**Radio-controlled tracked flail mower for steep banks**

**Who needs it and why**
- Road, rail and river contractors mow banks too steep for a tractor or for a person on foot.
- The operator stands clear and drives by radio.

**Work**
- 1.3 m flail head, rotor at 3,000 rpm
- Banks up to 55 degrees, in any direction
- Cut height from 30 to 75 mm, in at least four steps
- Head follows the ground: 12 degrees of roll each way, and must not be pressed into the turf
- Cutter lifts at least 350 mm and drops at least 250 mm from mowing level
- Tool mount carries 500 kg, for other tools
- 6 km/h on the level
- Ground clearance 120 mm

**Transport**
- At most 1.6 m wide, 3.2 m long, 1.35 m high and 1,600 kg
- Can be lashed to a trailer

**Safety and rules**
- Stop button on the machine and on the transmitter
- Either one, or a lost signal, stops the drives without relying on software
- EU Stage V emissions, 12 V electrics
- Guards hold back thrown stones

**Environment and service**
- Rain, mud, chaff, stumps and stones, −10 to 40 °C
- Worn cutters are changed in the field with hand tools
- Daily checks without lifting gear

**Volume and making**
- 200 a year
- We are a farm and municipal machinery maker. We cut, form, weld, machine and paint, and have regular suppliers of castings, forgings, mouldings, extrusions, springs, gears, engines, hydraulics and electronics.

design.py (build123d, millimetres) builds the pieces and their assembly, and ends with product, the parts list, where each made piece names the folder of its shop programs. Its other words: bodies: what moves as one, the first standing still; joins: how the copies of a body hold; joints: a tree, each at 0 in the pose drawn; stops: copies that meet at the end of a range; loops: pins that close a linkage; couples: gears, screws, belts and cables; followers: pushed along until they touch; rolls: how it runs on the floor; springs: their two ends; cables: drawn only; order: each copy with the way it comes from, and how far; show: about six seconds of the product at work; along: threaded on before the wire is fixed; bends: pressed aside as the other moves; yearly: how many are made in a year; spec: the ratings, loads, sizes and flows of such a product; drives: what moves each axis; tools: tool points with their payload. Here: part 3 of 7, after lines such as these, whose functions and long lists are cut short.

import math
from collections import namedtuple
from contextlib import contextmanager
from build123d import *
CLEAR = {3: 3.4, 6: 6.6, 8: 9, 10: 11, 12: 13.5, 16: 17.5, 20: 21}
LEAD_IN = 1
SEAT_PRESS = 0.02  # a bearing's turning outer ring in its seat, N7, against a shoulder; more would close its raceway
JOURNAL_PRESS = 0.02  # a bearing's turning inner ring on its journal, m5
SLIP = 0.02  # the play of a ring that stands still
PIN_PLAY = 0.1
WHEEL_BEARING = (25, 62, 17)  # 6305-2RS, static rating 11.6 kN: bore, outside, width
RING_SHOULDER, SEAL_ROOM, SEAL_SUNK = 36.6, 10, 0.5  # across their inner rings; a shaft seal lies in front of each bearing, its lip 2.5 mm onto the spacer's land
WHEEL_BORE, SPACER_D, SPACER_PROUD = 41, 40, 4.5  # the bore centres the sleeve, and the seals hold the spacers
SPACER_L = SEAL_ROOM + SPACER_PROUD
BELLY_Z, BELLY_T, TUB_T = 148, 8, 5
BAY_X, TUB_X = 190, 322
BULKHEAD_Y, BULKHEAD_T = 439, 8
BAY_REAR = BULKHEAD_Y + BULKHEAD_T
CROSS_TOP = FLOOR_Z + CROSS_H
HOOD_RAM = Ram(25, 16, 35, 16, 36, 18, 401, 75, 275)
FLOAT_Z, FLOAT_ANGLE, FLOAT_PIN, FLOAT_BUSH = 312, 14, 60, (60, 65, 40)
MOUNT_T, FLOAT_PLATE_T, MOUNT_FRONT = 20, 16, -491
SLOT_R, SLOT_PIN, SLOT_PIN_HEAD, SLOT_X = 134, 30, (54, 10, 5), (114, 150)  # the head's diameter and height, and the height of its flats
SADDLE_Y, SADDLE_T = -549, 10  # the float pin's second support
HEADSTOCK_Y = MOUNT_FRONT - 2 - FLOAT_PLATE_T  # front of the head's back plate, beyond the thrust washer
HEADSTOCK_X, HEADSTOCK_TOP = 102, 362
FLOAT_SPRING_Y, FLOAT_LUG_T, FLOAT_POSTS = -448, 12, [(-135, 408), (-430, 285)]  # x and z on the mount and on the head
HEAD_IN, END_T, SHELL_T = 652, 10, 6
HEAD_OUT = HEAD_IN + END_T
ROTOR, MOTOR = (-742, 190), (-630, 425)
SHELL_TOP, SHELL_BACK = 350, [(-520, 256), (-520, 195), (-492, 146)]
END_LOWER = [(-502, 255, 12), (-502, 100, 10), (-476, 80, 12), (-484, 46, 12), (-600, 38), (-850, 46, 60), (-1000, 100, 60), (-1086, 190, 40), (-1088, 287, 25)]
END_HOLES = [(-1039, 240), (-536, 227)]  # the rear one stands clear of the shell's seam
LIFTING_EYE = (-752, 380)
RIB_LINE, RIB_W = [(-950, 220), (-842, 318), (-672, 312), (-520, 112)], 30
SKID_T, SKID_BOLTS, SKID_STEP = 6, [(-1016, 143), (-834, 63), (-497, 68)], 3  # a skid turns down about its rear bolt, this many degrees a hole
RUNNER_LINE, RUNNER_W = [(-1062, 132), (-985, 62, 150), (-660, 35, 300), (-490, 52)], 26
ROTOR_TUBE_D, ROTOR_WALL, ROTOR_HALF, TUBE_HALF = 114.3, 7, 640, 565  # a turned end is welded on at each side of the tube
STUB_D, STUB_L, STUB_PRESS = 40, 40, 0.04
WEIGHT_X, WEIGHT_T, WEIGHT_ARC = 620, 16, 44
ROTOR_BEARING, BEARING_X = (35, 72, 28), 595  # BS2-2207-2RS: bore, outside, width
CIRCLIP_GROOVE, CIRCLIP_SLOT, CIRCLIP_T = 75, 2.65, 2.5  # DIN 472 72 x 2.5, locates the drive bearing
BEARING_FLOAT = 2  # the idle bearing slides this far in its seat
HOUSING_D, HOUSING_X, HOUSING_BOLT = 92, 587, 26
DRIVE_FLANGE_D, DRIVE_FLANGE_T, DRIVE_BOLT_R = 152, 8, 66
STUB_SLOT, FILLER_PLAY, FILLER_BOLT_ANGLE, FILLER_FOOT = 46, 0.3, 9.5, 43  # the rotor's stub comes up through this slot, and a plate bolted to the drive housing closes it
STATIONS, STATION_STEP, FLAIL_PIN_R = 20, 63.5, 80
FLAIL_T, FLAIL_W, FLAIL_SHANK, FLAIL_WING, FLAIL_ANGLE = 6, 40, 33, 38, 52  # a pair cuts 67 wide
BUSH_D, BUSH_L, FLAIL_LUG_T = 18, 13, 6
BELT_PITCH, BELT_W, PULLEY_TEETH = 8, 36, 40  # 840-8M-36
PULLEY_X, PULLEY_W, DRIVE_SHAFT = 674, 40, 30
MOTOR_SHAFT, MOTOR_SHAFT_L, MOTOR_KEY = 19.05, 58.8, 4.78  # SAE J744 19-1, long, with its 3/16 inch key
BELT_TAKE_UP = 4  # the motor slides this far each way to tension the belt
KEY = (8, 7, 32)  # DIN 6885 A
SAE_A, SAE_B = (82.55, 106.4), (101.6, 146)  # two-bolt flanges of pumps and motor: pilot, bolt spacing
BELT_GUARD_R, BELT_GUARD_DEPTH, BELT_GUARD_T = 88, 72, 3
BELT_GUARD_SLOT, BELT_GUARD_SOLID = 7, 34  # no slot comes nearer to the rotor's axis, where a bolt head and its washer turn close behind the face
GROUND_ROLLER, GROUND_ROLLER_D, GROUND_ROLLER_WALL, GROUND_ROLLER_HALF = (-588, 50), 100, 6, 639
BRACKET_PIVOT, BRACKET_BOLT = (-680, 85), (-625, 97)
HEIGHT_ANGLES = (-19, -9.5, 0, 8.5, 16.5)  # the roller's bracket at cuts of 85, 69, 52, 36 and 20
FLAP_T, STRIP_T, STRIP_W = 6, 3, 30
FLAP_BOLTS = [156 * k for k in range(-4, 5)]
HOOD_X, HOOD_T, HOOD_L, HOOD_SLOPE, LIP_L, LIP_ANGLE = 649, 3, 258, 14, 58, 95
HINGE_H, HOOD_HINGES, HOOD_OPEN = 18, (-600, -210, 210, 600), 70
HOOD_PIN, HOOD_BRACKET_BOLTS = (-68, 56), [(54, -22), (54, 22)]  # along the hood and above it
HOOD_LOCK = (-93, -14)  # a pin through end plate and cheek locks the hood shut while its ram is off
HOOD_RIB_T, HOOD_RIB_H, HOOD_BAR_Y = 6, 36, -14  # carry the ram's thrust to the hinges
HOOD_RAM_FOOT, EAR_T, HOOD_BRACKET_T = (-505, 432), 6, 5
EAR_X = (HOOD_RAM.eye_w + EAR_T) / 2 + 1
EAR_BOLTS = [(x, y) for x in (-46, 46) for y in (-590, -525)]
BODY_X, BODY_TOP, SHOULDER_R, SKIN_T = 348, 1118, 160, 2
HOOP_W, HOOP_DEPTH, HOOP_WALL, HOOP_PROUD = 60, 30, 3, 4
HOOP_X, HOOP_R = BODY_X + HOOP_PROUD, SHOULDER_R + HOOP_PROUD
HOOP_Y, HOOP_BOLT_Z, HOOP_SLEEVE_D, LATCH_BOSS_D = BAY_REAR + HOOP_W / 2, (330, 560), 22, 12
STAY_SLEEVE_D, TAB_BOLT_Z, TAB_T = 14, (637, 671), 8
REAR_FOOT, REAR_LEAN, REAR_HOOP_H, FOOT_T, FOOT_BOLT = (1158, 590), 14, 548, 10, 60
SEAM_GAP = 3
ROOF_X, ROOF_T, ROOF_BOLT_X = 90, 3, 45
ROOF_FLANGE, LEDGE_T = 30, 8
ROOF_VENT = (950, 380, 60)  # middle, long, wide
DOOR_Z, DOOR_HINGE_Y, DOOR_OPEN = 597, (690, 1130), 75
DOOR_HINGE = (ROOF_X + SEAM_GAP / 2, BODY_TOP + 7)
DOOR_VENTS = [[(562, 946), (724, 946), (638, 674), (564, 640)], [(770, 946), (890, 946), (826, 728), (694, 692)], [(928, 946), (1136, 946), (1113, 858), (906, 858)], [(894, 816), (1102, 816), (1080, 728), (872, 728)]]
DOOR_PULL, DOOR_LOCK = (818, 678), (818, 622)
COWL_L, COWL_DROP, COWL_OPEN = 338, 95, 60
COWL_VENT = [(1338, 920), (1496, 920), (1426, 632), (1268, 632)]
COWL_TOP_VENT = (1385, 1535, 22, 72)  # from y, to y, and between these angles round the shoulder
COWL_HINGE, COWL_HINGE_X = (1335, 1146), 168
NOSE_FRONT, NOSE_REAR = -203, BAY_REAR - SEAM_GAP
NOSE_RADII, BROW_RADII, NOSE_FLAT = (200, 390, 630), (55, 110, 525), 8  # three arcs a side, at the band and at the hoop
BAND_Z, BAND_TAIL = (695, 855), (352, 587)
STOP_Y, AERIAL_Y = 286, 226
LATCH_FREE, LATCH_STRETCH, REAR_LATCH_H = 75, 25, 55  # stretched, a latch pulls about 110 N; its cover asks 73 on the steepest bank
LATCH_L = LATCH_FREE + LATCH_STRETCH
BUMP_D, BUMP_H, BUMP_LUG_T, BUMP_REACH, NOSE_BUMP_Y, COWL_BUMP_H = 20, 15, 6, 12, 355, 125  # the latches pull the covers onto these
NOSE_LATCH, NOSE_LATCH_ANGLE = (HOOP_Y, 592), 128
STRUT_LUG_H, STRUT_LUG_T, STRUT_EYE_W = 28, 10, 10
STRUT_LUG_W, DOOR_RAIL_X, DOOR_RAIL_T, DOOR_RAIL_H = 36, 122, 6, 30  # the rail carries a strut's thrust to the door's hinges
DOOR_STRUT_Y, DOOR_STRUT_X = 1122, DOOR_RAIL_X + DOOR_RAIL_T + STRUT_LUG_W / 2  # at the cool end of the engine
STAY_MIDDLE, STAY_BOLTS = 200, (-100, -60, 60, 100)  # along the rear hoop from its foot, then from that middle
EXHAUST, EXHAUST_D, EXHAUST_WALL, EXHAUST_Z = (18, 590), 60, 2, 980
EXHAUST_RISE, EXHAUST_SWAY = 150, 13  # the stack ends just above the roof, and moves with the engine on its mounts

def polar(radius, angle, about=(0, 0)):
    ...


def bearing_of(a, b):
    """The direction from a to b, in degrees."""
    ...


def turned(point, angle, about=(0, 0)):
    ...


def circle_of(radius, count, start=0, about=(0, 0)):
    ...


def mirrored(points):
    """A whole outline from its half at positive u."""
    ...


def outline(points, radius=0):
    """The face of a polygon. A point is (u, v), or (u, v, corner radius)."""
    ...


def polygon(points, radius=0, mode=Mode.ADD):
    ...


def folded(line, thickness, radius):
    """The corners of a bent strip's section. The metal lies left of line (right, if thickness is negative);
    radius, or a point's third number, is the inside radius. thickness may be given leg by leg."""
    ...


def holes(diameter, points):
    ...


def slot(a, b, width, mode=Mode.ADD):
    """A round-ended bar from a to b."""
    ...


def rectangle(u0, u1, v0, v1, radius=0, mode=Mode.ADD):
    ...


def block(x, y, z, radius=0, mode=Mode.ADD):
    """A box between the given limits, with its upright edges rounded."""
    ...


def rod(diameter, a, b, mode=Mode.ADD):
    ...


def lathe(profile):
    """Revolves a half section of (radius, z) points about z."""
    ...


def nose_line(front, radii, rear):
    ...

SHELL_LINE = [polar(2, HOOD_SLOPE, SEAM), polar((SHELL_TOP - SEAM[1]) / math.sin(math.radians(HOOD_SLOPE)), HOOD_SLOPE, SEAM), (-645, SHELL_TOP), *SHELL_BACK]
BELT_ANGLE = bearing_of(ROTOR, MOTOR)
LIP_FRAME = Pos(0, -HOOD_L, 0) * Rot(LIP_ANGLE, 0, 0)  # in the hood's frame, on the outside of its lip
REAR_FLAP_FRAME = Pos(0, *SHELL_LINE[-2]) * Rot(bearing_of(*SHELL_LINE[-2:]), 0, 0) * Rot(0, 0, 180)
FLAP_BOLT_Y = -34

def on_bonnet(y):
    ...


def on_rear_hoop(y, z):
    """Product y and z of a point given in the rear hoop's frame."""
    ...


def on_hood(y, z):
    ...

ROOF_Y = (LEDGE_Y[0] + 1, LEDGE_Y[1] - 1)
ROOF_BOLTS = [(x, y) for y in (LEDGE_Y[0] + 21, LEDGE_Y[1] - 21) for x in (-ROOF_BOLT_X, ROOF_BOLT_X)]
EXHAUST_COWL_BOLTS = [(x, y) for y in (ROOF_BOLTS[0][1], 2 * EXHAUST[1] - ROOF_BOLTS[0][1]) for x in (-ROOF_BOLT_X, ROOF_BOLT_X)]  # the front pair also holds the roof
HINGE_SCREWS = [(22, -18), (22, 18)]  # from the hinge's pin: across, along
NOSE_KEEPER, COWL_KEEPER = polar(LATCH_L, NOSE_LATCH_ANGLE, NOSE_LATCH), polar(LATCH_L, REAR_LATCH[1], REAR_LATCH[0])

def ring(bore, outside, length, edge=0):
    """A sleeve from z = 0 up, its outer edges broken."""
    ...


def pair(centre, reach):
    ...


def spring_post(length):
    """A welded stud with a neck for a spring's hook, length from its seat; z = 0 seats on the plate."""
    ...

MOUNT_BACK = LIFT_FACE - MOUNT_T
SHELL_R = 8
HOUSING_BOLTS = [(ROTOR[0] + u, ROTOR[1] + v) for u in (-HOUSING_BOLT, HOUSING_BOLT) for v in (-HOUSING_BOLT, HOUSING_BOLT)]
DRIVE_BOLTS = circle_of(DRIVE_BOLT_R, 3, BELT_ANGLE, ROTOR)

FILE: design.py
FILLER_BOLTS = [polar(DRIVE_BOLT_R, side * FILLER_BOLT_ANGLE - 90, ROTOR) for side in (1, -1)]
DRIVE_FLANGE_HOLES = [polar(DRIVE_BOLT_R, BELT_ANGLE - bearing_of(ROTOR, bolt)) for bolt in DRIVE_BOLTS + FILLER_BOLTS]
MOTOR_BOLTS = circle_of(SAE_A[1] / 2, 2, BELT_ANGLE + 90, MOTOR)
BRACKET_HOLES = [BRACKET_BOLT, polar(77, bearing_of(BRACKET_PIVOT, BRACKET_BOLT), BRACKET_PIVOT)]
HEIGHT_HOLES = [turned(BRACKET_HOLES[k % 2], angle, BRACKET_PIVOT) for k, angle in enumerate(HEIGHT_ANGLES)]  # staggered


def make_shell():
    with BuildPart() as shell:
        with BuildSketch(Plane.YZ):
            polygon(folded(SHELL_LINE, -SHELL_T, SHELL_R))
        extrude(amount=HEAD_IN, both=True)
        with Locations(*[REAR_FLAP_FRAME * Pos(x, FLAP_BOLT_Y) for x in FLAP_BOLTS]):
            Hole(CLEAR[8] / 2, SHELL_T + 1)
    return shell.part


def end_plate(top):
    polygon([*END_LOWER, *top])
    holes(10, SKID_BOLTS)
    holes(10.5, [BRACKET_PIVOT, *HEIGHT_HOLES])
    holes(10.5, [on_hood(*HOOD_LOCK), *END_HOLES])


def make_left_end_plate():
    with BuildPart() as plate:
        with BuildSketch(Plane.YZ):
            end_plate([(-858, 332, 60), (LIFTING_EYE[0], LIFTING_EYE[1] + 34, 22), (-706, 362, 25), (-640, 356, 40)])
            holes(18, [LIFTING_EYE])
            holes(CLEAR[10], HOUSING_BOLTS)
            holes(24, [ROTOR])
        extrude(amount=END_T)
    return plate.part


def make_right_end_plate():
    with BuildPart() as plate:
        with BuildSketch(Plane.YZ):
            end_plate([(-845, 335, 60), (-692, 528, 95), (-525, 528, 95)])
            holes(HOUSING_D + 0.5, [ROTOR])
            slot(ROTOR, (ROTOR[0], 0), STUB_SLOT, Mode.SUBTRACT)
            holes(8, DRIVE_BOLTS)
            for point, width in ((MOTOR, SAE_A[0] + 0.5), *[(bolt, CLEAR[10]) for bolt in MOTOR_BOLTS]):
                slot(*circle_of(BELT_TAKE_UP, 2, BELT_ANGLE, point), width, Mode.SUBTRACT)
        extrude(amount=-END_T)
    return plate.part


def make_slot_filler():
    half = STUB_SLOT / 2 - FILLER_PLAY
    with BuildPart() as filler:  # lies flush in the end plate, behind the housing's flange and the skid
        with BuildSketch(Plane.YZ):
            rectangle(ROTOR[0] - half, ROTOR[0] + half, FILLER_FOOT, ROTOR[1], 3)
            holes(HOUSING_D + 1, [ROTOR])
            holes(8, FILLER_BOLTS)
        extrude(amount=-END_T)
    return filler.part


def taper(tip, knee, width, thickness):
    """Cuts the end leg of a rib down to a point."""
    leg = Plane((0, *tip), x_dir=(0, *polar(1, bearing_of(tip, knee))), z_dir=(0, *polar(1, bearing_of(tip, knee) + 90)))
    wedge = outline([(-1, 7), (math.dist(tip, knee) - 25, width), (math.dist(tip, knee) - 25, width + 1), (-1, width + 1)])
    extrude(leg * wedge, amount=thickness + 1, both=True, mode=Mode.SUBTRACT)


def make_end_rib():
    with BuildPart() as rib:
        with BuildSketch(Plane.YZ):
            polygon(folded(RIB_LINE, 6, 14))
        extrude(amount=-RIB_W)
        taper(RIB_LINE[0], RIB_LINE[1], RIB_W, 6)
        taper(RIB_LINE[3], RIB_LINE[2], RIB_W, 6)
    return rib.part


def make_tower_arch():
    y, z = MOTOR
    with BuildPart() as arch:
        with BuildSketch(Plane.YZ):
            polygon(folded([(y - 86, SHELL_TOP), (y - 86, z + 86), (y + 84, z + 86), (y + 84, z - 12)], -5, 75))
        extrude(amount=48)
    return arch.part


def make_tower_gusset():
    with BuildPart() as gusset:
        with BuildSketch():
            polygon([(0, 0), (165, 0), (165, 6), (40, 40, 10), (0, 40)])
        extrude(amount=5)
    return gusset.part


def make_bearing_guard():
    return ring(26, 40, 18, 1)


def make_headstock_plate():
    with BuildPart() as plate:
        with BuildSketch(Plane.XZ):
            polygon(mirrored([(110, 225, 15), (176, 240, 15), (176, HEADSTOCK_TOP + 14, 10), (100, HEADSTOCK_TOP + 14, 10), (80, HEADSTOCK_TOP + 6)]))
            holes(FLOAT_PIN + 0.3, [(0, FLOAT_Z)])
            with Locations(*pair((0, FLOAT_Z), sum(SLOT_X) / 2)):  # the ends of these slots stop the float
                RectangleRounded(SLOT_X[1] - SLOT_X[0], SLOT_PIN + 0.4 + 2 * polar(SLOT_R, FLOAT_ANGLE)[1], 4, mode=Mode.SUBTRACT)
        extrude(amount=-FLOAT_PLATE_T)
    return plate.part


def make_headstock_saddle():
    with BuildPart() as saddle:
        with BuildSketch(Plane.XZ):
            rectangle(6 - HEADSTOCK_X, HEADSTOCK_X - 6, FLOAT_Z - 26, HEADSTOCK_TOP)
            slot((0, FLOAT_Z), (0, 0), FLOAT_PIN + 4.3, Mode.SUBTRACT)
        extrude(amount=-SADDLE_T)
    return saddle.part


def make_headstock_wing():
    with BuildPart() as wing:  # ties the headstock to the heavy end of the shell
        with BuildSketch():
            polygon([(-310, -700), (-268, -700), (-HEADSTOCK_X, -572), (-HEADSTOCK_X, -532)])
        extrude(amount=6)
    return wing.part


def make_head_data_plate():
    with BuildPart() as plate:
        with BuildSketch():
            RectangleRounded(85, 45, 3)
        extrude(amount=1)
    return plate.part


HEADSTOCK_LINE = [(HEADSTOCK_Y, HEADSTOCK_TOP), (-670, HEADSTOCK_TOP), (-738, SHELL_TOP)]


def make_headstock_web():
    toe = polar(40, bearing_of(*HEADSTOCK_LINE[1:]), HEADSTOCK_LINE[1])
    with BuildPart() as web:
        with BuildSketch(Plane.YZ):
            polygon([HEADSTOCK_LINE[0], (*HEADSTOCK_LINE[1], 14), toe, (toe[0], SHELL_TOP), *[(*p, SHELL_R + SHELL_T) for p in SHELL_LINE[2:4]], (SHELL_LINE[3][0], 230), (HEADSTOCK_Y, 230)])
        extrude(amount=3, both=True)
    return web.part


def make_headstock_top():
    with BuildPart() as top:
        with BuildSketch(Plane.YZ):
            polygon(folded(HEADSTOCK_LINE, -6, 14))
        extrude(amount=HEADSTOCK_X + 3, both=True)
        with Locations(*[(x, y, HEADSTOCK_TOP + 6) for x, y in EAR_BOLTS]):
            Hole(CLEAR[10] / 2, 7)
    return top.part


def make_float_pin():
    length, r, front = MOUNT_BACK - HEADSTOCK_Y - 4, (FLOAT_PIN - PIN_PLAY) / 2, SADDLE_Y - 1 - HEADSTOCK_Y
    with BuildPart() as pin:
        lathe([(0, front), (FLOAT_PIN / 2 + 1, front), (FLOAT_PIN / 2 + 2, front + 1), (FLOAT_PIN / 2 + 2, 0), (r, 0), (r, length - 2), (r - 1, length), (0, length)])
    return pin.part


def make_float_spring_lug():
    x, z = FLOAT_POSTS[1]
    with BuildPart() as lug:
        with BuildSketch(Plane.XZ):
            polygon([(x - 30, 212), (x + 30, 212), (x + 18, z + 18, 16), (x - 18, z + 18, 16)])
            holes(12, FLOAT_POSTS[1:])
        extrude(amount=-FLOAT_LUG_T)
    return lug.part


def make_float_post():
    return spring_post(FLOAT_SPRING_Y - MOUNT_FRONT - FLOAT_PLATE_T)


def make_head_post():
    return spring_post(FLOAT_SPRING_Y - SHELL_LINE[3][0] - FLOAT_LUG_T)


def make_skid_plate():
    with BuildPart() as skid:
        with BuildSketch(Plane.YZ):
            polygon([*RUNNER_LINE, (-468, 76, 12), (-498, 92, 12), (-620, 62, 200), (-765, 76, 250), (-895, 150, 300), (-1035, 258, 42), (-1098, 205, 42)])
            holes(CLEAR[10], [SKID_BOLTS[2], *[turned(bolt, -SKID_STEP * k, SKID_BOLTS[2]) for bolt in SKID_BOLTS[:2] for k in range(3)]])
        extrude(amount=SKID_T / 2, both=True)
    return skid.part


def make_skid_runner():
    with BuildPart() as runner:
        with BuildSketch(Plane.YZ):
            polygon(folded(RUNNER_LINE, -SKID_T, 0))
        extrude(amount=RUNNER_W / 2, both=True)
    return runner.part


def flap(length):
    with BuildPart() as sheet:  # drawn in the frame of the flange that it hangs from
        with BuildSketch():
            rectangle(-HOOD_X + 2, HOOD_X - 2, FLAP_BOLT_Y - length, FLAP_BOLT_Y + 19, 3)
            holes(CLEAR[8], [(x, FLAP_BOLT_Y) for x in FLAP_BOLTS])
        extrude(amount=FLAP_T)
    return sheet.part


def make_front_flap():
    return flap(165)


def make_rear_flap():
    return flap(125)


def make_flap_strip():
    with BuildPart() as strip:
        with BuildSketch():
            rectangle(-HOOD_X + 2, HOOD_X - 2, FLAP_BOLT_Y - STRIP_W / 2, FLAP_BOLT_Y + STRIP_W / 2, 3)
            holes(CLEAR[8], [(x, FLAP_BOLT_Y) for x in FLAP_BOLTS])
        extrude(amount=STRIP_T)
    return strip.part


# ---------------------------------------------------------------- hood, drawn in its own frame
HOOD_LINE = [(-2, 0), (-HOOD_L, 0), polar(LIP_L, 180 + LIP_ANGLE, (-HOOD_L, 0))]
HOOD_BOLTS = [(side * x, HOOD_PIN[0] + y) for side in (1, -1) for x, y in HOOD_BRACKET_BOLTS]
CHEEK_T = 4

def make_hood():
    with BuildPart() as hood:
        with BuildSketch(Plane.YZ):
            polygon(folded(HOOD_LINE, HOOD_T, 6))
        extrude(amount=HOOD_X, both=True)
        with Locations(*[LIP_FRAME * Pos(x, FLAP_BOLT_Y) for x in FLAP_BOLTS]):
            Hole(CLEAR[8] / 2, HOOD_T + 1)
        with Locations(*HOOD_BOLTS):
            Hole(CLEAR[8] / 2, HOOD_T + 1)
    return hood.part


def make_hood_cheek():
    under_hood = folded(HOOD_LINE, HOOD_T, 6)[3:]
    with BuildPart() as cheek:
        with BuildSketch(Plane.YZ):
            polygon([*under_hood[:2], (-12, -HOOD_T), (-14, -20, 5), (-165, -62, 30), (-205, -122, 12), (-232, -112, 20)])
            holes(10.5, [HOOD_LOCK])
        extrude(amount=CHEEK_T / 2, both=True)
    return cheek.part


def make_hood_bar():
    with BuildPart() as bar:
        with BuildSketch(Plane.XZ):
            polygon(mirrored([(HOOD_HINGES[2] + 40, -HOOD_T), (HOOD_HINGES[2] + 40, -HOOD_T - 10), (EAR_X + 40, -HOOD_T - HOOD_RIB_H)]))
        extrude(amount=-HOOD_RIB_T)
    return bar.part


def make_hood_rib():
    with BuildPart() as rib:
        with BuildSketch(Plane.YZ):
            polygon([(HOOD_BAR_Y, -HOOD_T), (HOOD_BAR_Y, -HOOD_T - HOOD_RIB_H), (HOOD_PIN[0] - 50, -HOOD_T - HOOD_RIB_H), (20 - HOOD_L, -HOOD_T - 10), (20 - HOOD_L, -HOOD_T)])
        extrude(amount=HOOD_RIB_T / 2, both=True)
    return rib.part


def hinge_lug(bore, foot, thickness):
    """A lug that reaches over the seam from the side on which its foot lies."""
    near = math.copysign(4, foot)
    with BuildPart() as lug:
        with BuildSketch(Plane.YZ):
            polygon([(near, 0), (foot, 0), (foot, 4), (near * 2.5, HINGE_H + 15, 14), (-near * 4, HINGE_H + 15, 14), (-near * 4, 3, 14), (near, 3)])
            holes(bore, [(0, HINGE_H)])
        extrude(amount=thickness / 2, both=True)
    return lug.part


def make_shell_hinge_lug():
    return hinge_lug(12.4, 32, FLAIL_LUG_T)


def make_hood_hinge_lug():
    return hinge_lug(BUSH_D + 0.3, -32, BUSH_L - 1)


def make_hood_bracket():
    with BuildPart() as base:
        with BuildSketch():
            RectangleRounded(140, 72, 8)
            holes(CLEAR[8], [(side * x, y) for side in (1, -1) for x, y in HOOD_BRACKET_BOLTS])
        extrude(amount=HOOD_BRACKET_T)
    return base.part


def make_hood_ear():
    with BuildPart() as ear:
        with BuildSketch(Plane.YZ):
            polygon(mirrored([(30, HOOD_BRACKET_T), (18, HOOD_PIN[1] + 19, 16)]))
            holes(12.4, [(0, HOOD_PIN[1])])
        extrude(amount=EAR_T / 2, both=True)
    return ear.part


EAR_Z = HEADSTOCK_TOP + 6


def make_ram_ear_base():
    with BuildPart() as base:
        with BuildSketch():
            rectangle(-62, 62, -608, HEADSTOCK_Y - 2, 10)
            holes(CLEAR[10], EAR_BOLTS)
        extrude(amount=6)
    return base.part


def make_ram_ear():
    y, z = HOOD_RAM_FOOT
    with BuildPart() as ear:
        with BuildSketch(Plane.YZ):
            polygon([(-600, EAR_Z + 6), (HEADSTOCK_Y - 4, EAR_Z + 6), (HEADSTOCK_Y + 12, EAR_Z + 14), (y + 80, EAR_Z + 18, 10), (y + 72, z + 36, 26), (y - 14, z + 24, 24), (-600, EAR_Z + 14)])
            holes(12.4, [HOOD_RAM_FOOT])
            holes(24, [(y + 48, z + 8)])  # lifting eye
        extrude(amount=EAR_T / 2, both=True)
    return ear.part


def make_hood_ram_sleeve():
    return ring(12.2, HOOD_RAM.pin - PIN_PLAY, 2 * EAR_X - EAR_T, 0.4)  # clamped between the ears; the eye swings on it


# ---------------------------------------------------------------- rotor; its pieces lie along z
ROTOR_BORE = ROTOR_TUBE_D - 2 * ROTOR_WALL
STUB_X = HOUSING_X - 4  # the face of a rotor end, on which its stub seats
PULLEY_END = PULLEY_X + PULLEY_W
JOURNAL_R, KEY_DEPTH = (ROTOR_BEARING[0] + JOURNAL_PRESS) / 2, 4
# Five interleaved sets of four stations, each set in balance by itself.
FLAIL_STATIONS = [((k - (STATIONS - 1) / 2) * STATION_STEP, 72 * (k % 5) + (0, 180, 180, 0)[k // 5]) for k in range(STATIONS)]


def make_rotor_tube():
    return ring(ROTOR_BORE, ROTOR_TUBE_D, 2 * TUBE_HALF)


def make_rotor_end():
    """Its spigot only backs the weld, and passes the tube's smallest bore; its skirt keeps grass off the bearing. z = 0 meets the tube."""
    r, skirt, seat, end, face = ROTOR_TUBE_D / 2, HOUSING_D / 2 + 4, STUB_D / 2, ROTOR_HALF - TUBE_HALF, STUB_X - TUBE_HALF
    spigot, back = ROTOR_BORE / 2 - 1.5, face - STUB_L
    with BuildPart() as cup:
        lathe([(skirt + LEAD_IN, end), (r - LEAD_IN, end), (r, end - LEAD_IN), (r, 3), (r - 3, 0), (spigot, 0), (spigot, back + LEAD_IN), (spigot - LEAD_IN, back),
               (seat + LEAD_IN, back), (seat, back + LEAD_IN), (seat, face - LEAD_IN), (seat + LEAD_IN, face), (skirt, face), (skirt, end - LEAD_IN)])
    return cup.part


def make_balance_weight():
    r = ROTOR_TUBE_D / 2
    with BuildPart() as weight:
        with BuildSketch():
            Circle(r + WEIGHT_T)
            Circle(r, mode=Mode.SUBTRACT)
            polygon([(0, 0), polar(2 * r, -WEIGHT_ARC / 2), polar(2 * r, WEIGHT_ARC / 2)], mode=Mode.INTERSECT)
        extrude(amount=WEIGHT_T)
    return weight.part


def stub(rest):
    """The half section of a rotor stub up to its journal, then rest; z counts from the bearing's shoulder."""
    plug, collar = (STUB_D + STUB_PRESS) / 2, STUB_X - BEARING_X
    return [(0, collar - STUB_L), (plug - LEAD_IN, collar - STUB_L), (plug, collar - STUB_L + 3), (plug, collar), (22.5, collar), (22.5, 0), (JOURNAL_R, 0), *rest]


def make_idle_stub():
    r, end = JOURNAL_R, ROTOR_BEARING[2]
    with BuildPart() as shaft:
        lathe(stub([(r, end - LEAD_IN), (r - LEAD_IN, end), (0, end)]))
    return shaft.part


def keyway(z, top):
    """The slot for the key, open toward +x; its floor lies at top less the key's depth in the shaft."""
    seat = Plane((top - KEY_DEPTH, 0, z), x_dir=(0, 0, 1), z_dir=(1, 0, 0))
    extrude(seat * outline([(-KEY[2] / 2, -KEY[0] / 2), (KEY[2] / 2, -KEY[0] / 2), (KEY[2] / 2, KEY[0] / 2), (-KEY[2] / 2, KEY[0] / 2)], KEY[0] / 2), amount=KEY[1], mode=Mode.SUBTRACT)


def make_drive_stub():
    r, seat, step, end = JOURNAL_R, (DRIVE_SHAFT - SLIP) / 2, ROTOR_BEARING[2] + 4, PULLEY_END - BEARING_X - 1
    with BuildPart() as shaft:
        lathe(stub([(r, step), (seat, step + 8), (seat, end - LEAD_IN), (seat - LEAD_IN, end), (5, end), (5, end - 24), (0, end - 24)]))
        keyway(PULLEY_X + PULLEY_W / 2 - BEARING_X - 1, DRIVE_SHAFT / 2)
    return shaft.part


def make_key():
    with BuildPart() as key:
        with BuildSketch():
            SlotOverall(KEY[2], KEY[0])
        extrude(amount=KEY[1])
    return key.part


def make_pulley_spacer():
    return ring(ROTOR_BEARING[0] + 0.2, 44, PULLEY_X - BEARING_X - ROTOR_BEARING[2], 0.5)


def make_pulley_washer():
    return ring(CLEAR[10], 44, 5)


def housing_seat(play=0):
    """From the shoulder, which lies play behind the bearing, to the housing's mouth at z = 0."""
    seat, depth = (ROTOR_BEARING[1] + SLIP) / 2, BEARING_X + ROTOR_BEARING[2] + play - HOUSING_X
    return [(29, depth), (seat, depth), (seat, LEAD_IN), (seat + LEAD_IN, 0), (HOUSING_D / 2 - LEAD_IN, 0), (HOUSING_D / 2, LEAD_IN)], depth


def make_idle_housing():
    (seat, depth), length = housing_seat(BEARING_FLOAT), HEAD_IN - HOUSING_X
    with BuildPart() as housing:
        lathe([(4, depth + 3), (29, depth + 3), *seat, (HOUSING_D / 2, length - LEAD_IN), (HOUSING_D / 2 - LEAD_IN, length), (4, length)])
        with Locations((0, 0, length)), GridLocations(2 * HOUSING_BOLT, 2 * HOUSING_BOLT, 2, 2):
            Hole(5, 20)
    return housing.part


CIRCLIP_Z = BEARING_X - HOUSING_X - CIRCLIP_SLOT  # its groove's near wall, from the housing's mouth


def make_drive_housing(groove=True):
    (seat, _), length = housing_seat(), HEAD_OUT - HOUSING_X
    with BuildPart() as housing:
        lathe([*seat, (HOUSING_D / 2, length), (DRIVE_FLANGE_D / 2, length), (DRIVE_FLANGE_D / 2, length + DRIVE_FLANGE_T), (29, length + DRIVE_FLANGE_T)])
        if groove:
            rod(CIRCLIP_GROOVE, (0, 0, CIRCLIP_Z), (0, 0, CIRCLIP_Z + CIRCLIP_SLOT), Mode.SUBTRACT)
        with Locations(*DRIVE_FLANGE_HOLES):
            Hole(CLEAR[8] / 2)
    return housing.part


def make_flail_lug():
    with BuildPart() as lug:
        with BuildSketch():
            polygon([(44, -30), (FLAIL_PIN_R + 17, -14, 15), (FLAIL_PIN_R + 17, 14, 15), (44, 30)])
            holes(ROTOR_TUBE_D, [(0, 0)])
            holes(12.4, [(FLAIL_PIN_R, 0)])
        extrude(amount=FLAIL_LUG_T / 2, both=True)
    return lug.part


def make_pivot_bush():
    return ring(12.2, BUSH_D, BUSH_L, 0.4)


FLAIL_BEVEL, FLAIL_HEEL = 30, 10  # degrees, from this far along both edges of the wing, so that a worn flail can be turned round
FLAIL_EYE = Rot(0, FLAIL_ANGLE, 0) * Pos(-FLAIL_SHANK, 0, 0)  # the pivot's place on the flail's back


def flail_blank():
    with BuildPart() as flail:  # the wing lies on z = 0 toward +x
        with BuildSketch(Plane.XZ):
            polygon(folded([polar(FLAIL_SHANK + FLAIL_W / 2, 180 - FLAIL_ANGLE), (0, 0), (FLAIL_WING, 0)], FLAIL_T, 2 * FLAIL_T))
        extrude(amount=FLAIL_W / 2, both=True)
        with BuildSketch(Plane(FLAIL_EYE)):
            rectangle(-FLAIL_W, 0, -FLAIL_W, FLAIL_W)
            holes(FLAIL_W, [(0, 0)])
            Circle(BUSH_D / 2 + 0.25)
        extrude(amount=FLAIL_T + 1, both=True, mode=Mode.SUBTRACT)
    return flail.part


def make_flail():
    run = (FLAIL_T + 1) / math.tan(math.radians(FLAIL_BEVEL))
    with BuildPart() as flail:
        add(flail_blank())
        with BuildSketch(Plane.YZ.offset(FLAIL_WING)):
            for side in (1, -1):
                polygon([(side * FLAIL_W / 2, 1), (side * FLAIL_W / 2, FLAIL_T + 2), (side * (FLAIL_W / 2 - run), FLAIL_T + 2)])
        extrude(amount=FLAIL_HEEL - FLAIL_WING, mode=Mode.SUBTRACT)
    return flail.part


# ---------------------------------------------------------------- belt drive
PULLEY_R = PULLEY_TEETH * BELT_PITCH / (2 * math.pi)
BELT_LAND, BELT_BACK = 0.7, 1.6  # inside and outside the pitch line


def toothed_rim():
    r = PULLEY_R - BELT_LAND
    with BuildPart() as rim:
        with BuildSketch():
            Circle(r)
            holes(6.4, circle_of(r - 0.6, PULLEY_TEETH))
        extrude(amount=PULLEY_W)
    return rim.part


def make_pulley():
    with BuildPart() as pulley:  # without flanges, so that the belt slides on
        add(toothed_rim())
        Hole(DRIVE_SHAFT / 2)
        block((0, DRIVE_SHAFT / 2 + 3.3), (-KEY[0] / 2, KEY[0] / 2), (0, PULLEY_W), mode=Mode.SUBTRACT)
    return pulley.part


HUB_L, HUB_SCREWS = 11, (120, 240)  # the motor pulley's hub, and the angles of its set screws from the key


def make_motor_pulley():
    with BuildPart() as pulley:
        add(toothed_rim())
        for z in (0, PULLEY_W - 1.5):
            rod(2 * (PULLEY_R - BELT_LAND) + 8, (0, 0, z), (0, 0, z + 1.5))
        rod(50, (0, 0, -HUB_L), (0, 0, 0))
        Hole(MOTOR_SHAFT / 2)
        block((0, MOTOR_SHAFT / 2 + 2.4), (-MOTOR_KEY / 2, MOTOR_KEY / 2), (-HUB_L, PULLEY_W), mode=Mode.SUBTRACT)
        for angle in HUB_SCREWS:
            rod(5, (0, 0, -HUB_L / 2), (*polar(26, angle), -HUB_L / 2), Mode.SUBTRACT)
    return pulley.part


def make_belt():
    span = math.dist(ROTOR, MOTOR)
    with BuildPart() as belt:  # its teeth are left off
        with BuildSketch():
            slot((0, 0), (span, 0), 2 * (PULLEY_R + BELT_BACK))
            slot((0, 0), (span, 0), 2 * (PULLEY_R - BELT_LAND), Mode.SUBTRACT)
        extrude(amount=BELT_W / 2, both=True)
    return belt.part


def sae_flange(z0, z1, hole, size=SAE_A):
    """An SAE two-bolt flange with its ears along x."""
    ear, waist = size[1] / 2, size[0] / 2
    add(Solid.extrude(Pos(0, 0, z0) * outline([(ear + 26, 0, 12), (0, waist + 21, waist + 6), (-ear - 26, 0, 12), (0, -waist - 21, waist + 6)]), (0, 0, z1 - z0)))
    for x in (-ear, ear):
        rod(hole, (x, 0, z0), (x, 0, z1), Mode.SUBTRACT)


MOTOR_PORTS, MOTOR_DRAIN, MOTOR_L, ELBOW_ANGLE = [(16, -13), (-16, 13)], (-41, 10, 118), 140, 12


def make_rotor_motor_case():
    with BuildPart() as case:  # z = 0 seats on the tower; the shaft points to -z
        block((-40, 40), (-50, 50), (12, 95), 14)
        block((-41, 41), (-54, 54), (95, MOTOR_L), 5)
        sae_flange(0, 12, CLEAR[10])
        rod(SAE_A[0], (0, 0, -6), (0, 0, 0))
        for x, y in [(x, y) for x in (-28, 28) for y in (-38, 38)]:
            rod(15, (x, y, MOTOR_L), (x, y, MOTOR_L + 8))
        rod(25.1, (0, 0, -6), (0, 0, 30), Mode.SUBTRACT)
        rod(50, (0, 0, 30), (0, 0, 80), Mode.SUBTRACT)
        with Locations(*[(*p, MOTOR_L) for p in MOTOR_PORTS]):  # G 1/2
            Hole(21 / 2, 16)
    return case.part


def make_rotor_motor_shaft():
    r = (MOTOR_SHAFT - SLIP) / 2
    with BuildPart() as shaft:  # with its key
        lathe([(0, -MOTOR_SHAFT_L), (r - 1, -MOTOR_SHAFT_L), (r, 1 - MOTOR_SHAFT_L), (r, -8), (12.5, -8), (12.5, 30.1), (24.9, 30.1), (24.9, 79.9), (0, 79.9)])
        block((0, r + 2.1), (-MOTOR_KEY / 2, MOTOR_KEY / 2), (4 - MOTOR_SHAFT_L, 42 - MOTOR_SHAFT_L))
    return shaft.part


def make_hose_elbow():
    with BuildPart() as elbow:  # screws into a port at z = 0; the hose leaves toward +x
        rod(21, (0, 0, -12), (0, 0, 0))
        with BuildSketch():
            RegularPolygon(14, 6, major_radius=False)
        extrude(amount=12)
        rod(22, (0, 0, 12), (0, 0, 36))
        rod(18, (0, 0, 25), (40, 0, 25))
        rod(28, (40, 0, 25), (85, 0, 25))
    return elbow.part


def make_belt_guard_face():
    span = math.dist(ROTOR, MOTOR)
    with BuildPart() as face:
        with BuildSketch():
            slot((-span / 2, 0), (span / 2, 0), 2 * BELT_GUARD_R - BELT_GUARD_T)
            holes(CLEAR[10], [(0, 0)])
            for x, solid in ((-span / 2, BELT_GUARD_SOLID + BELT_GUARD_SLOT / 2), (span / 2, 0)):  # a round patch of cooling slots over each pulley; the rotor's is solid in its middle
                for y in range(-48, 49, 16):
                    reach, start = [math.sqrt(max(r**2 - y**2, 0)) for r in (58, solid)]
                    bars = [(-reach, -start), (start, reach)] if start else [(-reach, reach)]
                    for u, v in bars:
                        slot((x + u, y), (x + v, y), BELT_GUARD_SLOT, Mode.SUBTRACT)
        extrude(amount=BELT_GUARD_T)
    return face.part


def make_belt_guard_rim():
    span, r = math.dist(ROTOR, MOTOR), BELT_GUARD_R
    with BuildPart() as rim:  # one half
        with BuildSketch():
            Circle(r)
            Circle(r - BELT_GUARD_T, mode=Mode.SUBTRACT)
            rectangle(-r - 1, 0, -r - 1, r + 1, mode=Mode.SUBTRACT)
            rectangle(-span / 2, 0, r - BELT_GUARD_T, r)
            rectangle(-span / 2, 0, -r, BELT_GUARD_T - r)
        extrude(amount=BELT_GUARD_DEPTH)
    return rim.part


def tapped_bar(d, length, thread, both=False):
    depth = 2 * thread + 4
    low = [(0, depth), (thread / 2, depth), (thread / 2, 0)] if both else [(0, 0)]
    with BuildPart() as bar:
        lathe([*low, (d / 2 - 0.5, 0), (d / 2, 0.5), (d / 2, length - 0.5), (d / 2 - 0.5, length), (thread / 2, length), (thread / 2, length - depth), (0, length - depth)])
    return bar.part


def make_belt_guard_post():
    return tapped_bar(22, BELT_GUARD_DEPTH, 10)


# ---------------------------------------------------------------- rear roller
BRACKET_T = 10
ROLLER_PLUG_L = 48
WRAP_GUARD_D, WRAP_GUARD_T, WRAP_GAP = 76, 8, 1  # the stub's flange stands in the roller's end, and keeps grass and twine off the seal; the gap is packed with grease
BRACKET_IN = HEAD_IN - BRACKET_T
ROLLER_HUB_X = BRACKET_IN - WRAP_GUARD_T - SPACER_PROUD  # the floor of that recess, where the seat for seal and bearing begins


def make_ground_roller_tube():
    return ring(GROUND_ROLLER_D - 2 * GROUND_ROLLER_WALL, GROUND_ROLLER_D, 2 * (GROUND_ROLLER_HALF - 8))


def make_ground_roller_plug():
    seat, r, mouth = (WHEEL_BEARING[1] - SEAT_PRESS) / 2, GROUND_ROLLER_D / 2 - GROUND_ROLLER_WALL - 0.15, WRAP_GUARD_D / 2 + WRAP_GAP
    recess = GROUND_ROLLER_HALF - ROLLER_HUB_X
    depth = recess + SEAL_ROOM + WHEEL_BEARING[2]
    with BuildPart() as plug:  # z = 0 is the roller's end
        lathe([(0, -ROLLER_PLUG_L), (r - LEAD_IN, -ROLLER_PLUG_L), (r, LEAD_IN - ROLLER_PLUG_L), (r, -8), (r + 2, -8), (r + 2, -LEAD_IN), (r + 1, 0), (mouth + LEAD_IN, 0), (mouth, -LEAD_IN), (mouth, -recess),
               (seat + LEAD_IN, -recess), (seat, -recess - LEAD_IN), (seat, -depth), (WHEEL_BORE / 2, -depth), (WHEEL_BORE / 2, -depth - 4), (0, -depth - 4)])
    return plug.part


def make_ground_roller_stub():
    r, guard, end = (WHEEL_BEARING[0] - SLIP) / 2, WRAP_GUARD_D / 2, -WRAP_GUARD_T - SPACER_L - WHEEL_BEARING[2]
    with BuildPart() as pin:  # z = 0 seats on the bracket
        lathe([(0, end), (r - LEAD_IN, end), (r, end + LEAD_IN), (r, -WRAP_GUARD_T), (guard - LEAD_IN, -WRAP_GUARD_T), (guard, LEAD_IN - WRAP_GUARD_T), (guard, 0), (10, 0), (10, 5), (0, 5)])
    return pin.part


def make_roller_bracket():
    with BuildPart() as bracket:  # turns about its front bolt
        with BuildSketch(Plane.YZ):
            polygon([(-702, 72, 14), (-596, 20, 26), (-556, 48, 26), (-586, 122, 16), (-698, 104, 14)])
            holes(20.3, [GROUND_ROLLER])
            holes(10, [BRACKET_PIVOT, *BRACKET_HOLES])
        extrude(amount=BRACKET_T / 2, both=True)
    return bracket.part


# ================================================================ hoops
def hoop(foot, top):
    """Box section bent to an arch in the plane y = 0."""
    with BuildPart() as arch:
        with BuildLine(Plane.XZ) as centre:
            x, z = HOOP_X - HOOP_DEPTH / 2, top - HOOP_DEPTH / 2
            FilletPolyline((x, foot), (x, z), (-x, z), (-x, foot), radius=HOOP_R - HOOP_DEPTH / 2)
        with BuildSketch(Plane((x, 0, foot))):
            RectangleRounded(HOOP_DEPTH, HOOP_W, 2 * HOOP_WALL)
            RectangleRounded(HOOP_DEPTH - 2 * HOOP_WALL, HOOP_W - 2 * HOOP_WALL, HOOP_WALL, mode=Mode.SUBTRACT)
        sweep(path=centre.wire())
    return arch.part


def make_latch_boss():
    return tapped_bar(LATCH_BOSS_D, HOOP_DEPTH, 6)


def sleeve_holes(diameter, heights):
    for z in heights:
        rod(diameter + 0.3, (-HOOP_X, 0, z), (HOOP_X, 0, z), Mode.SUBTRACT)


def make_front_hoop():
    with BuildPart() as arch:
        add(hoop(CROSS_TOP, BODY_TOP + HOOP_PROUD))
        sleeve_holes(HOOP_SLEEVE_D, HOOP_BOLT_Z)
        sleeve_holes(STAY_SLEEVE_D, TAB_BOLT_Z)
        sleeve_holes(LATCH_BOSS_D, NOSE_LATCH[1:])
    return arch.part


def make_hoop_sleeve():
    return ring(CLEAR[12], HOOP_SLEEVE_D, HOOP_DEPTH, 0.5)  # keeps the bolt from crushing the hoop


def make_stay_sleeve():
    return ring(CLEAR[8], STAY_SLEEVE_D, HOOP_DEPTH, 0.5)


def make_hoop_tab():
    with BuildPart() as tab:  # ties the bulkhead's upper half to the front hoop
        with BuildSketch(Plane.YZ):
            rectangle(BULKHEAD_Y + 2, HOOP_Y + 20, TAB_BOLT_Z[0] - 16, TAB_BOLT_Z[1] + 16, 5)
            holes(8, [(HOOP_Y, z) for z in TAB_BOLT_Z])
        extrude(amount=TAB_T / 2, both=True)
    return tab.part


def make_rear_hoop():
    with BuildPart() as arch:
        add(hoop(FOOT_T, REAR_HOOP_H))
        sleeve_holes(STAY_SLEEVE_D, [STAY_MIDDLE + z for z in STAY_BOLTS])
        sleeve_holes(LATCH_BOSS_D, [REAR_LATCH_H])
    return arch.part


def make_hoop_foot():
    with BuildPart() as foot:
        with BuildSketch():
            RectangleRounded(46, 2 * FOOT_BOLT + 40, 8)
            holes(CLEAR[12], [(0, -FOOT_BOLT), (0, FOOT_BOLT)])
            holes(10, [(0, 0)])  # drains the hoop
        extrude(amount=FOOT_T)
    return foot.part


def make_roof_ledge():
    with BuildPart() as ledge:  # its edge at y = 0 meets the hoop
        with BuildSketch():
            polygon(mirrored([(ROOF_BOLT_X + 20, 0), (ROOF_BOLT_X + 20, 40, 8)]))
            holes(8, pair((0, 21), ROOF_BOLT_X))
        extrude(amount=-LEDGE_T)
    return ledge.part


def hinge_screws(way):
    """x and y of the screws of the left door's hinges: way is 1 on the door and -1 on the roof."""
    return [(DOOR_HINGE[0] + way * x, y + d) for y in DOOR_HINGE_Y for x, d in HINGE_SCREWS]


def make_roof():
    y, long, wide = ROOF_VENT
    with BuildPart() as roof:
        with BuildSketch(Plane.XZ.offset(-ROOF_Y[0])):
            polygon(folded(mirrored([(ROOF_X, -ROOF_FLANGE), (ROOF_X, 0)]), ROOF_T, ROOF_T))
        extrude(amount=ROOF_Y[0] - ROOF_Y[1])
        with BuildSketch(Plane.YZ):  # the flanges clear the leaning hoop
            polygon([(ROOF_Y[1], -2 * ROOF_T - 2), (ROOF_Y[1], -ROOF_FLANGE), (ROOF_Y[1] - 14, -ROOF_FLANGE)])
        extrude(amount=ROOF_X, both=True, mode=Mode.SUBTRACT)
        with BuildSketch():
            rectangle(-wide / 2, wide / 2, y - long / 2, y + long / 2, 12)
            with Locations(EXHAUST):
                Circle(EXHAUST_D / 2 + EXHAUST_SWAY)
            with Locations(*ROOF_BOLTS, *EXHAUST_COWL_BOLTS[2:]):
                Circle(CLEAR[8] / 2)
            with Locations(*[(side * x, y) for side in (1, -1) for x, y in hinge_screws(-1)]):
                Circle(CLEAR[6] / 2)
        extrude(amount=-ROOF_T, mode=Mode.SUBTRACT)
    return roof.part


def mesh(points, radius=12):
    with BuildPart() as panel:  # woven wire, drawn as a plain sheet
        with BuildSketch():
            polygon(points, radius)
        extrude(amount=1)
    return panel.part


def make_roof_mesh():
    y, long, wide = ROOF_VENT
    return mesh(mirrored([(wide / 2 + 12, y - long / 2 - 12), (wide / 2 + 12, y + long / 2 + 12)]))


# ================================================================ doors and cowl
def shoulder_line(inner, bottom):
    return [(inner, BODY_TOP), (BODY_X, BODY_TOP), (BODY_X, bottom)]


def make_left_door():
    front, seam = BAY_REAR + HOOP_W + SEAM_GAP, -HOOP_W / 2 - SEAM_GAP
    with BuildPart() as door:
        with BuildSketch(Plane.XZ):
            polygon(folded(shoulder_line(ROOF_X + SEAM_GAP, DOOR_Z), -SKIN_T, SHOULDER_R - SKIN_T))
        extrude(amount=-1300)
        with BuildSketch(Plane.YZ):
            polygon([(front, DOOR_Z - 1), (1052, DOOR_Z - 1), (*on_rear_hoop(-FOOT_BOLT - 28, 32), 10), (*on_rear_hoop(seam, 32), 5), on_rear_hoop(seam, 560), (front, BODY_TOP + 20)])
            for vent in DOOR_VENTS:
                polygon(vent, 14, Mode.SUBTRACT)
            with Locations(DOOR_PULL):
                RectangleRounded(80, 42, 5, mode=Mode.SUBTRACT)
            holes(19.2, [DOOR_LOCK])
        extrude(amount=BODY_X + 1, mode=Mode.INTERSECT)
        with Locations(*[(x, y, BODY_TOP) for x, y in hinge_screws(1)]):
            Hole(CLEAR[6] / 2, SKIN_T + 1)
    return door.part


def make_right_door():
    with BuildPart() as door:
        add(mirror(make_left_door(), Plane.YZ, mode=Mode.PRIVATE))
    return door.part


def make_door_rail():
    with BuildPart() as rail:
        with BuildSketch(Plane.YZ):
            ends = DOOR_HINGE_Y[0] - 40, DOOR_HINGE_Y[1] + 40
            polygon([(ends[0], 0), (ends[1], 0), (ends[1], -DOOR_RAIL_H, 6), (DOOR_STRUT_Y - 100, -DOOR_RAIL_H), (ends[0], -12)])
        extrude(amount=DOOR_RAIL_T / 2, both=True)
    return rail.part


def make_door_mesh():
    return mesh([(550, 956), (1152, 956), (1090, 714), (760, 714), (755, 690), (550, 618)], 8)


def make_door_pull():
    with BuildPart() as pull:  # its rim lies on z = 0
        block((-45, 45), (-26, 26), (0, 2), 7)
        block((-40, 40), (-21, 21), (-20, 0), 5)
        block((-37, 37), (-18, 18), (-17, 2), 4, Mode.SUBTRACT)
        block((-37, 37), (8, 18), (0, 2))
        for x in (-40.5, 39.5):  # barbs behind the door's skin
            block((x, x + 1), (-8, 8), (-SKIN_T - 3, -SKIN_T))
    return pull.part


LOCK_REACH = BODY_X - TUB_X + TUB_T


def make_door_lock_body():
    with BuildPart() as body:
        lathe([(6.05, 3), (10, 3), (11.5, 1.5), (11.5, 0), (9.5, 0), (9.5, 0.2 - LOCK_REACH), (6.05, 0.2 - LOCK_REACH)])
    return body.part


def make_door_lock_plug():
    with BuildPart() as plug:
        lathe([(0, 4.5), (8, 4.5), (8, 3.1), (6, 3.1), (6, -LOCK_REACH), (4, -LOCK_REACH), (4, -LOCK_REACH - 8), (0, -LOCK_REACH - 8)])
        block((-0.8, 0.8), (-4, 4), (0, 4.5), mode=Mode.SUBTRACT)
    return plug.part


def make_door_lock_tongue():
    with BuildPart() as tongue:
        block((-9, 9), (-38, 9), (-LOCK_REACH - 3, -LOCK_REACH), 6)
        rod(14, (0, 0, -LOCK_REACH - 8), (0, 0, -LOCK_REACH))
        Hole(4)
    return tongue.part


def make_door_lock_nut():
    with BuildPart() as nut:
        with BuildSketch():
            RegularPolygon(11.5, 6, major_radius=False)
            Circle(9.5, mode=Mode.SUBTRACT)
        extrude(amount=4)
    return nut.part


def hinge_leaf(knuckles):
    """A leaf toward +x; the pin lies along y at the origin."""
    seat = BODY_TOP - DOOR_HINGE[1]
    add(Solid.extrude(Pos(0, 0, seat) * outline([(7.5, -30), (33, -30, 6), (33, 30, 6), (7.5, 30)]), (0, 0, 4)))
    for y in knuckles:
        rod(13, (0, y[0], 0), (0, y[1], 0))
        block((0, 9), y, (seat + 0.5, seat + 5))
    for x, y in HINGE_SCREWS:
        rod(CLEAR[6], (x, y, seat), (x, y, 0), Mode.SUBTRACT)


def make_hinge_roof_leaf():
    with BuildPart() as leaf:
        hinge_leaf([(-30, -12.2), (12.2, 30)])
        rod(6, (0, -30, 0), (0, 30, 0))
    return leaf.part


def make_hinge_door_leaf():
    with BuildPart() as leaf:
        hinge_leaf([(-12, 12)])
        rod(6.1, (0, -30, 0), (0, 30, 0), Mode.SUBTRACT)
    return leaf.part


SHOULDER = (BODY_X - SHOULDER_R, BODY_TOP - SHOULDER_R)  # the axis of the rounded shoulder


def shoulder_patch(y0, y1, a0, a1, r0, r1):
    """A piece of the left shoulder between two y, two angles and two radii."""
    arcs = [[polar(r, a, SHOULDER) for a in (a0, (a0 + a1) / 2, a1)] for r in (r0, r1)]
    rim = Wire([Edge.make_three_point_arc(*arcs[0]), Edge.make_line(arcs[0][2], arcs[1][2]), Edge.make_three_point_arc(*arcs[1]), Edge.make_line(arcs[1][0], arcs[0][0])])
    return Solid.extrude(Plane.XZ.offset(-y0) * Face(rim), (0, y1 - y0, 0))


def make_cowl():
    seam, half = HOOP_W / 2 + SEAM_GAP, shoulder_line(0, 380)[1:]
    with BuildPart() as cowl:
        with BuildSketch(Plane.XZ.offset(-1100)):
            polygon(folded([(-x, z) for x, z in half[::-1]] + half, -SKIN_T, SHOULDER_R - SKIN_T))
        extrude(amount=-600)
        with BuildSketch(Plane.YZ):
            polygon([on_rear_hoop(seam, 620), (*on_rear_hoop(seam, 30), 5), (*on_rear_hoop(FOOT_BOLT + 30, 30), 10), (*on_rear_hoop(FOOT_BOLT + 56, -COWL_DROP), 10), on_rear_hoop(COWL_L, -COWL_DROP), on_rear_hoop(COWL_L, 680)])
            polygon(COWL_VENT, 14, Mode.SUBTRACT)
            holes(CLEAR[6], [COWL_KEEPER])
        extrude(amount=BODY_X + 1, both=True, mode=Mode.INTERSECT)
        vent = shoulder_patch(*COWL_TOP_VENT, SHOULDER_R - SKIN_T - 1, SHOULDER_R + 1)
        vent = vent.fillet(12, [e for e in vent.edges() if e.length < SKIN_T + 3])
        add([vent, vent.mirror(Plane.YZ)], mode=Mode.SUBTRACT)
    return cowl.part


COWL_BACK_H = (BODY_TOP - on_rear_hoop(COWL_L, 0)[1]) / math.cos(math.radians(REAR_LEAN))
GRILLES = [(20, 220), (245, 445)]


def make_cowl_back():
    with BuildPart() as back:  # in the rear hoop's frame
        with BuildSketch(Plane.XZ):
            polygon(mirrored([(BODY_X - 0.5, -COWL_DROP, 3), (BODY_X - 0.5, COWL_BACK_H - 0.5, SHOULDER_R + 2)]))
            for z in GRILLES:
                rectangle(-270, 270, *z, 20, Mode.SUBTRACT)
        extrude(amount=-SKIN_T)
    return back.part


def make_cowl_back_mesh():
    return mesh(mirrored([(282, GRILLES[0][0] - 12), (282, GRILLES[1][1] + 12)]))


def make_cowl_side_mesh():
    return mesh([(y + dy, z + dz) for (y, z), (dy, dz) in zip(COWL_VENT, [(-10, 12), (16, 12), (10, -12), (-16, -12)])])


def make_cowl_top_mesh():
    y0, y1, a0, a1 = COWL_TOP_VENT
    with BuildPart() as panel:
        add(shoulder_patch(y0 - 10, y1 + 10, a0 - 4, a1 + 4, SHOULDER_R - SKIN_T - 1, SHOULDER_R - SKIN_T))
    return panel.part


def make_hoop_hinge_lug():
    y, z = COWL_HINGE
    with BuildPart() as lug:
        with BuildSketch(Plane.YZ):
            polygon([on_rear_hoop(-22, REAR_HOOP_H), on_rear_hoop(22, REAR_HOOP_H), (y - 12, z - 18, 6), (y + 18, z - 18, 17), (y + 18, z + 18, 17), (y - 58, z + 18, 14)])
            holes(12.4, [COWL_HINGE])
        extrude(amount=4, both=True)
    return lug.part


def make_cowl_hinge_lug():
    y, z = COWL_HINGE
    with BuildPart() as lug:
        with BuildSketch(Plane.YZ):
            polygon([(y - 4, BODY_TOP), (y + 55, BODY_TOP), (y + 55, BODY_TOP + 5), (y + 12, z + 18, 17), (y - 18, z + 18, 17), (y - 18, z - 10, 15)])
            holes(BUSH_D + 0.3, [COWL_HINGE])
        extrude(amount=(BUSH_L - 1) / 2, both=True)
    return lug.part


def make_cowl_hinge_bar():
    return tapped_bar(20, 2 * COWL_HINGE_X - 8, 12, both=True)


def make_latch():
    with BuildPart() as latch:  # rubber, drawn stretched; its eye is screwed down at the origin, and it pulls toward +x
        rod(26, (0, 0, 0), (0, 0, 12))
        rod(9, (0, 0, 7), (LATCH_L + 34, 0, 7))
        rod(18, (LATCH_L + 8, 0, 7), (LATCH_L + 20, 0, 7))
        rod(13, (LATCH_L + 34, -27, 7), (LATCH_L + 34, 27, 7))
        Hole(CLEAR[6] / 2)
    return latch.part


def make_latch_keeper():
    with BuildPart() as keeper:
        block((-8, 8), (-13, 13), (0, 18), 3)
        block((-9, 9), (-4.6, 4.6), (HOOP_PROUD + 2.4, 18), mode=Mode.SUBTRACT)
        rod(6, (0, 0, -12), (0, 0, 0))
    return keeper.part

def make_bump_lug():
    with BuildPart() as lug:  # its edge at x = BUMP_REACH is welded to the cover
        with BuildSketch():
            polygon([(BUMP_REACH, -22), (BUMP_REACH, 22), (-11, 11, 8), (-11, -11, 8)])
            holes(6, [(0, 0)])
        extrude(amount=-BUMP_LUG_T)
    return lug.part


def make_bump_stop():
    with BuildPart() as stop:
        lathe([(0, -10), (2.4, -10), (3, -9.4), (3, 0), (BUMP_D / 2, 0), (BUMP_D / 2, BUMP_H, 2), (0, BUMP_H)])
    return stop.part


def make_strut_lug():
    with BuildPart() as lug:  # its foot lies on y = -STRUT_LUG_H
        with BuildSketch():
            polygon(mirrored([(STRUT_LUG_W / 2, -STRUT_LUG_H), (10, 11, 9)]))
            holes(6, [(0, 0)])
        extrude(amount=STRUT_LUG_T / 2, both=True)
    return lug.part


# ================================================================ nose
def bonnet_rim(front, radii, z):
    """The bonnet's wall where it is cut level, which is wider where the wall lies flatter."""
    low, high = nose_line(NOSE_FRONT, NOSE_RADII, 1000), nose_line(BAY_REAR, BROW_RADII, 1000)
    widths = []
    for a, b, c in zip(low, low[1:], high):
        run = math.dist(a[:2], c[:2]) * math.sin(math.radians(bearing_of(a, c) - bearing_of(a, b))) if a != c else 0
        widths.append(SKIN_T * math.hypot(1, run / (BODY_TOP - BAND_Z[1])))
    return folded(nose_line(front, radii, 1000), widths, 0), z


def make_bonnet():
    rims = [bonnet_rim(NOSE_FRONT, NOSE_RADII, BAND_Z[1]), bonnet_rim(BAY_REAR, BROW_RADII, BODY_TOP)]
    with BuildPart() as bonnet:
        add(Solid.make_loft([(Pos(0, 0, z) * outline(points)).outer_wire() for points, z in rims], ruled=True))
        split(bisect_by=Plane.XZ.offset(-NOSE_REAR), keep=Keep.TOP)
        with Locations(on_bonnet(STOP_Y)):
            Hole(22.3 / 2, 5)
        with Locations(on_bonnet(AERIAL_Y)):
            Hole(19.2 / 2, 5)
    return bonnet.part


BAND_LINE = nose_line(NOSE_FRONT, NOSE_RADII, NOSE_REAR)
LIGHT_LEAD_Z = 820


def band_layer(inside, thickness):
    """The section of a layer whose inner face lies that far outside the nose's band."""
    line = folded(BAND_LINE, -inside, 0)[len(BAND_LINE):][::-1] if inside else BAND_LINE
    return folded([(*p[:2], *[r + SKIN_T + inside for r in q[2:]]) for p, q in zip(line, BAND_LINE)], -thickness, 0)


def light_lead(side, depth):
    """A point of a light strip's lead, depth outside the band."""
    r = NOSE_RADII[2]
    centre = (side * (BODY_X - r), BAND_LINE[1][1] + r * math.tan(math.radians(15)))
    return *polar(r + depth, 90 - side * 112, centre), LIGHT_LEAD_Z


def light_lead_holes(diameter):
    for side in (1, -1):
        rod(diameter, light_lead(side, -4), light_lead(side, 4), Mode.SUBTRACT)
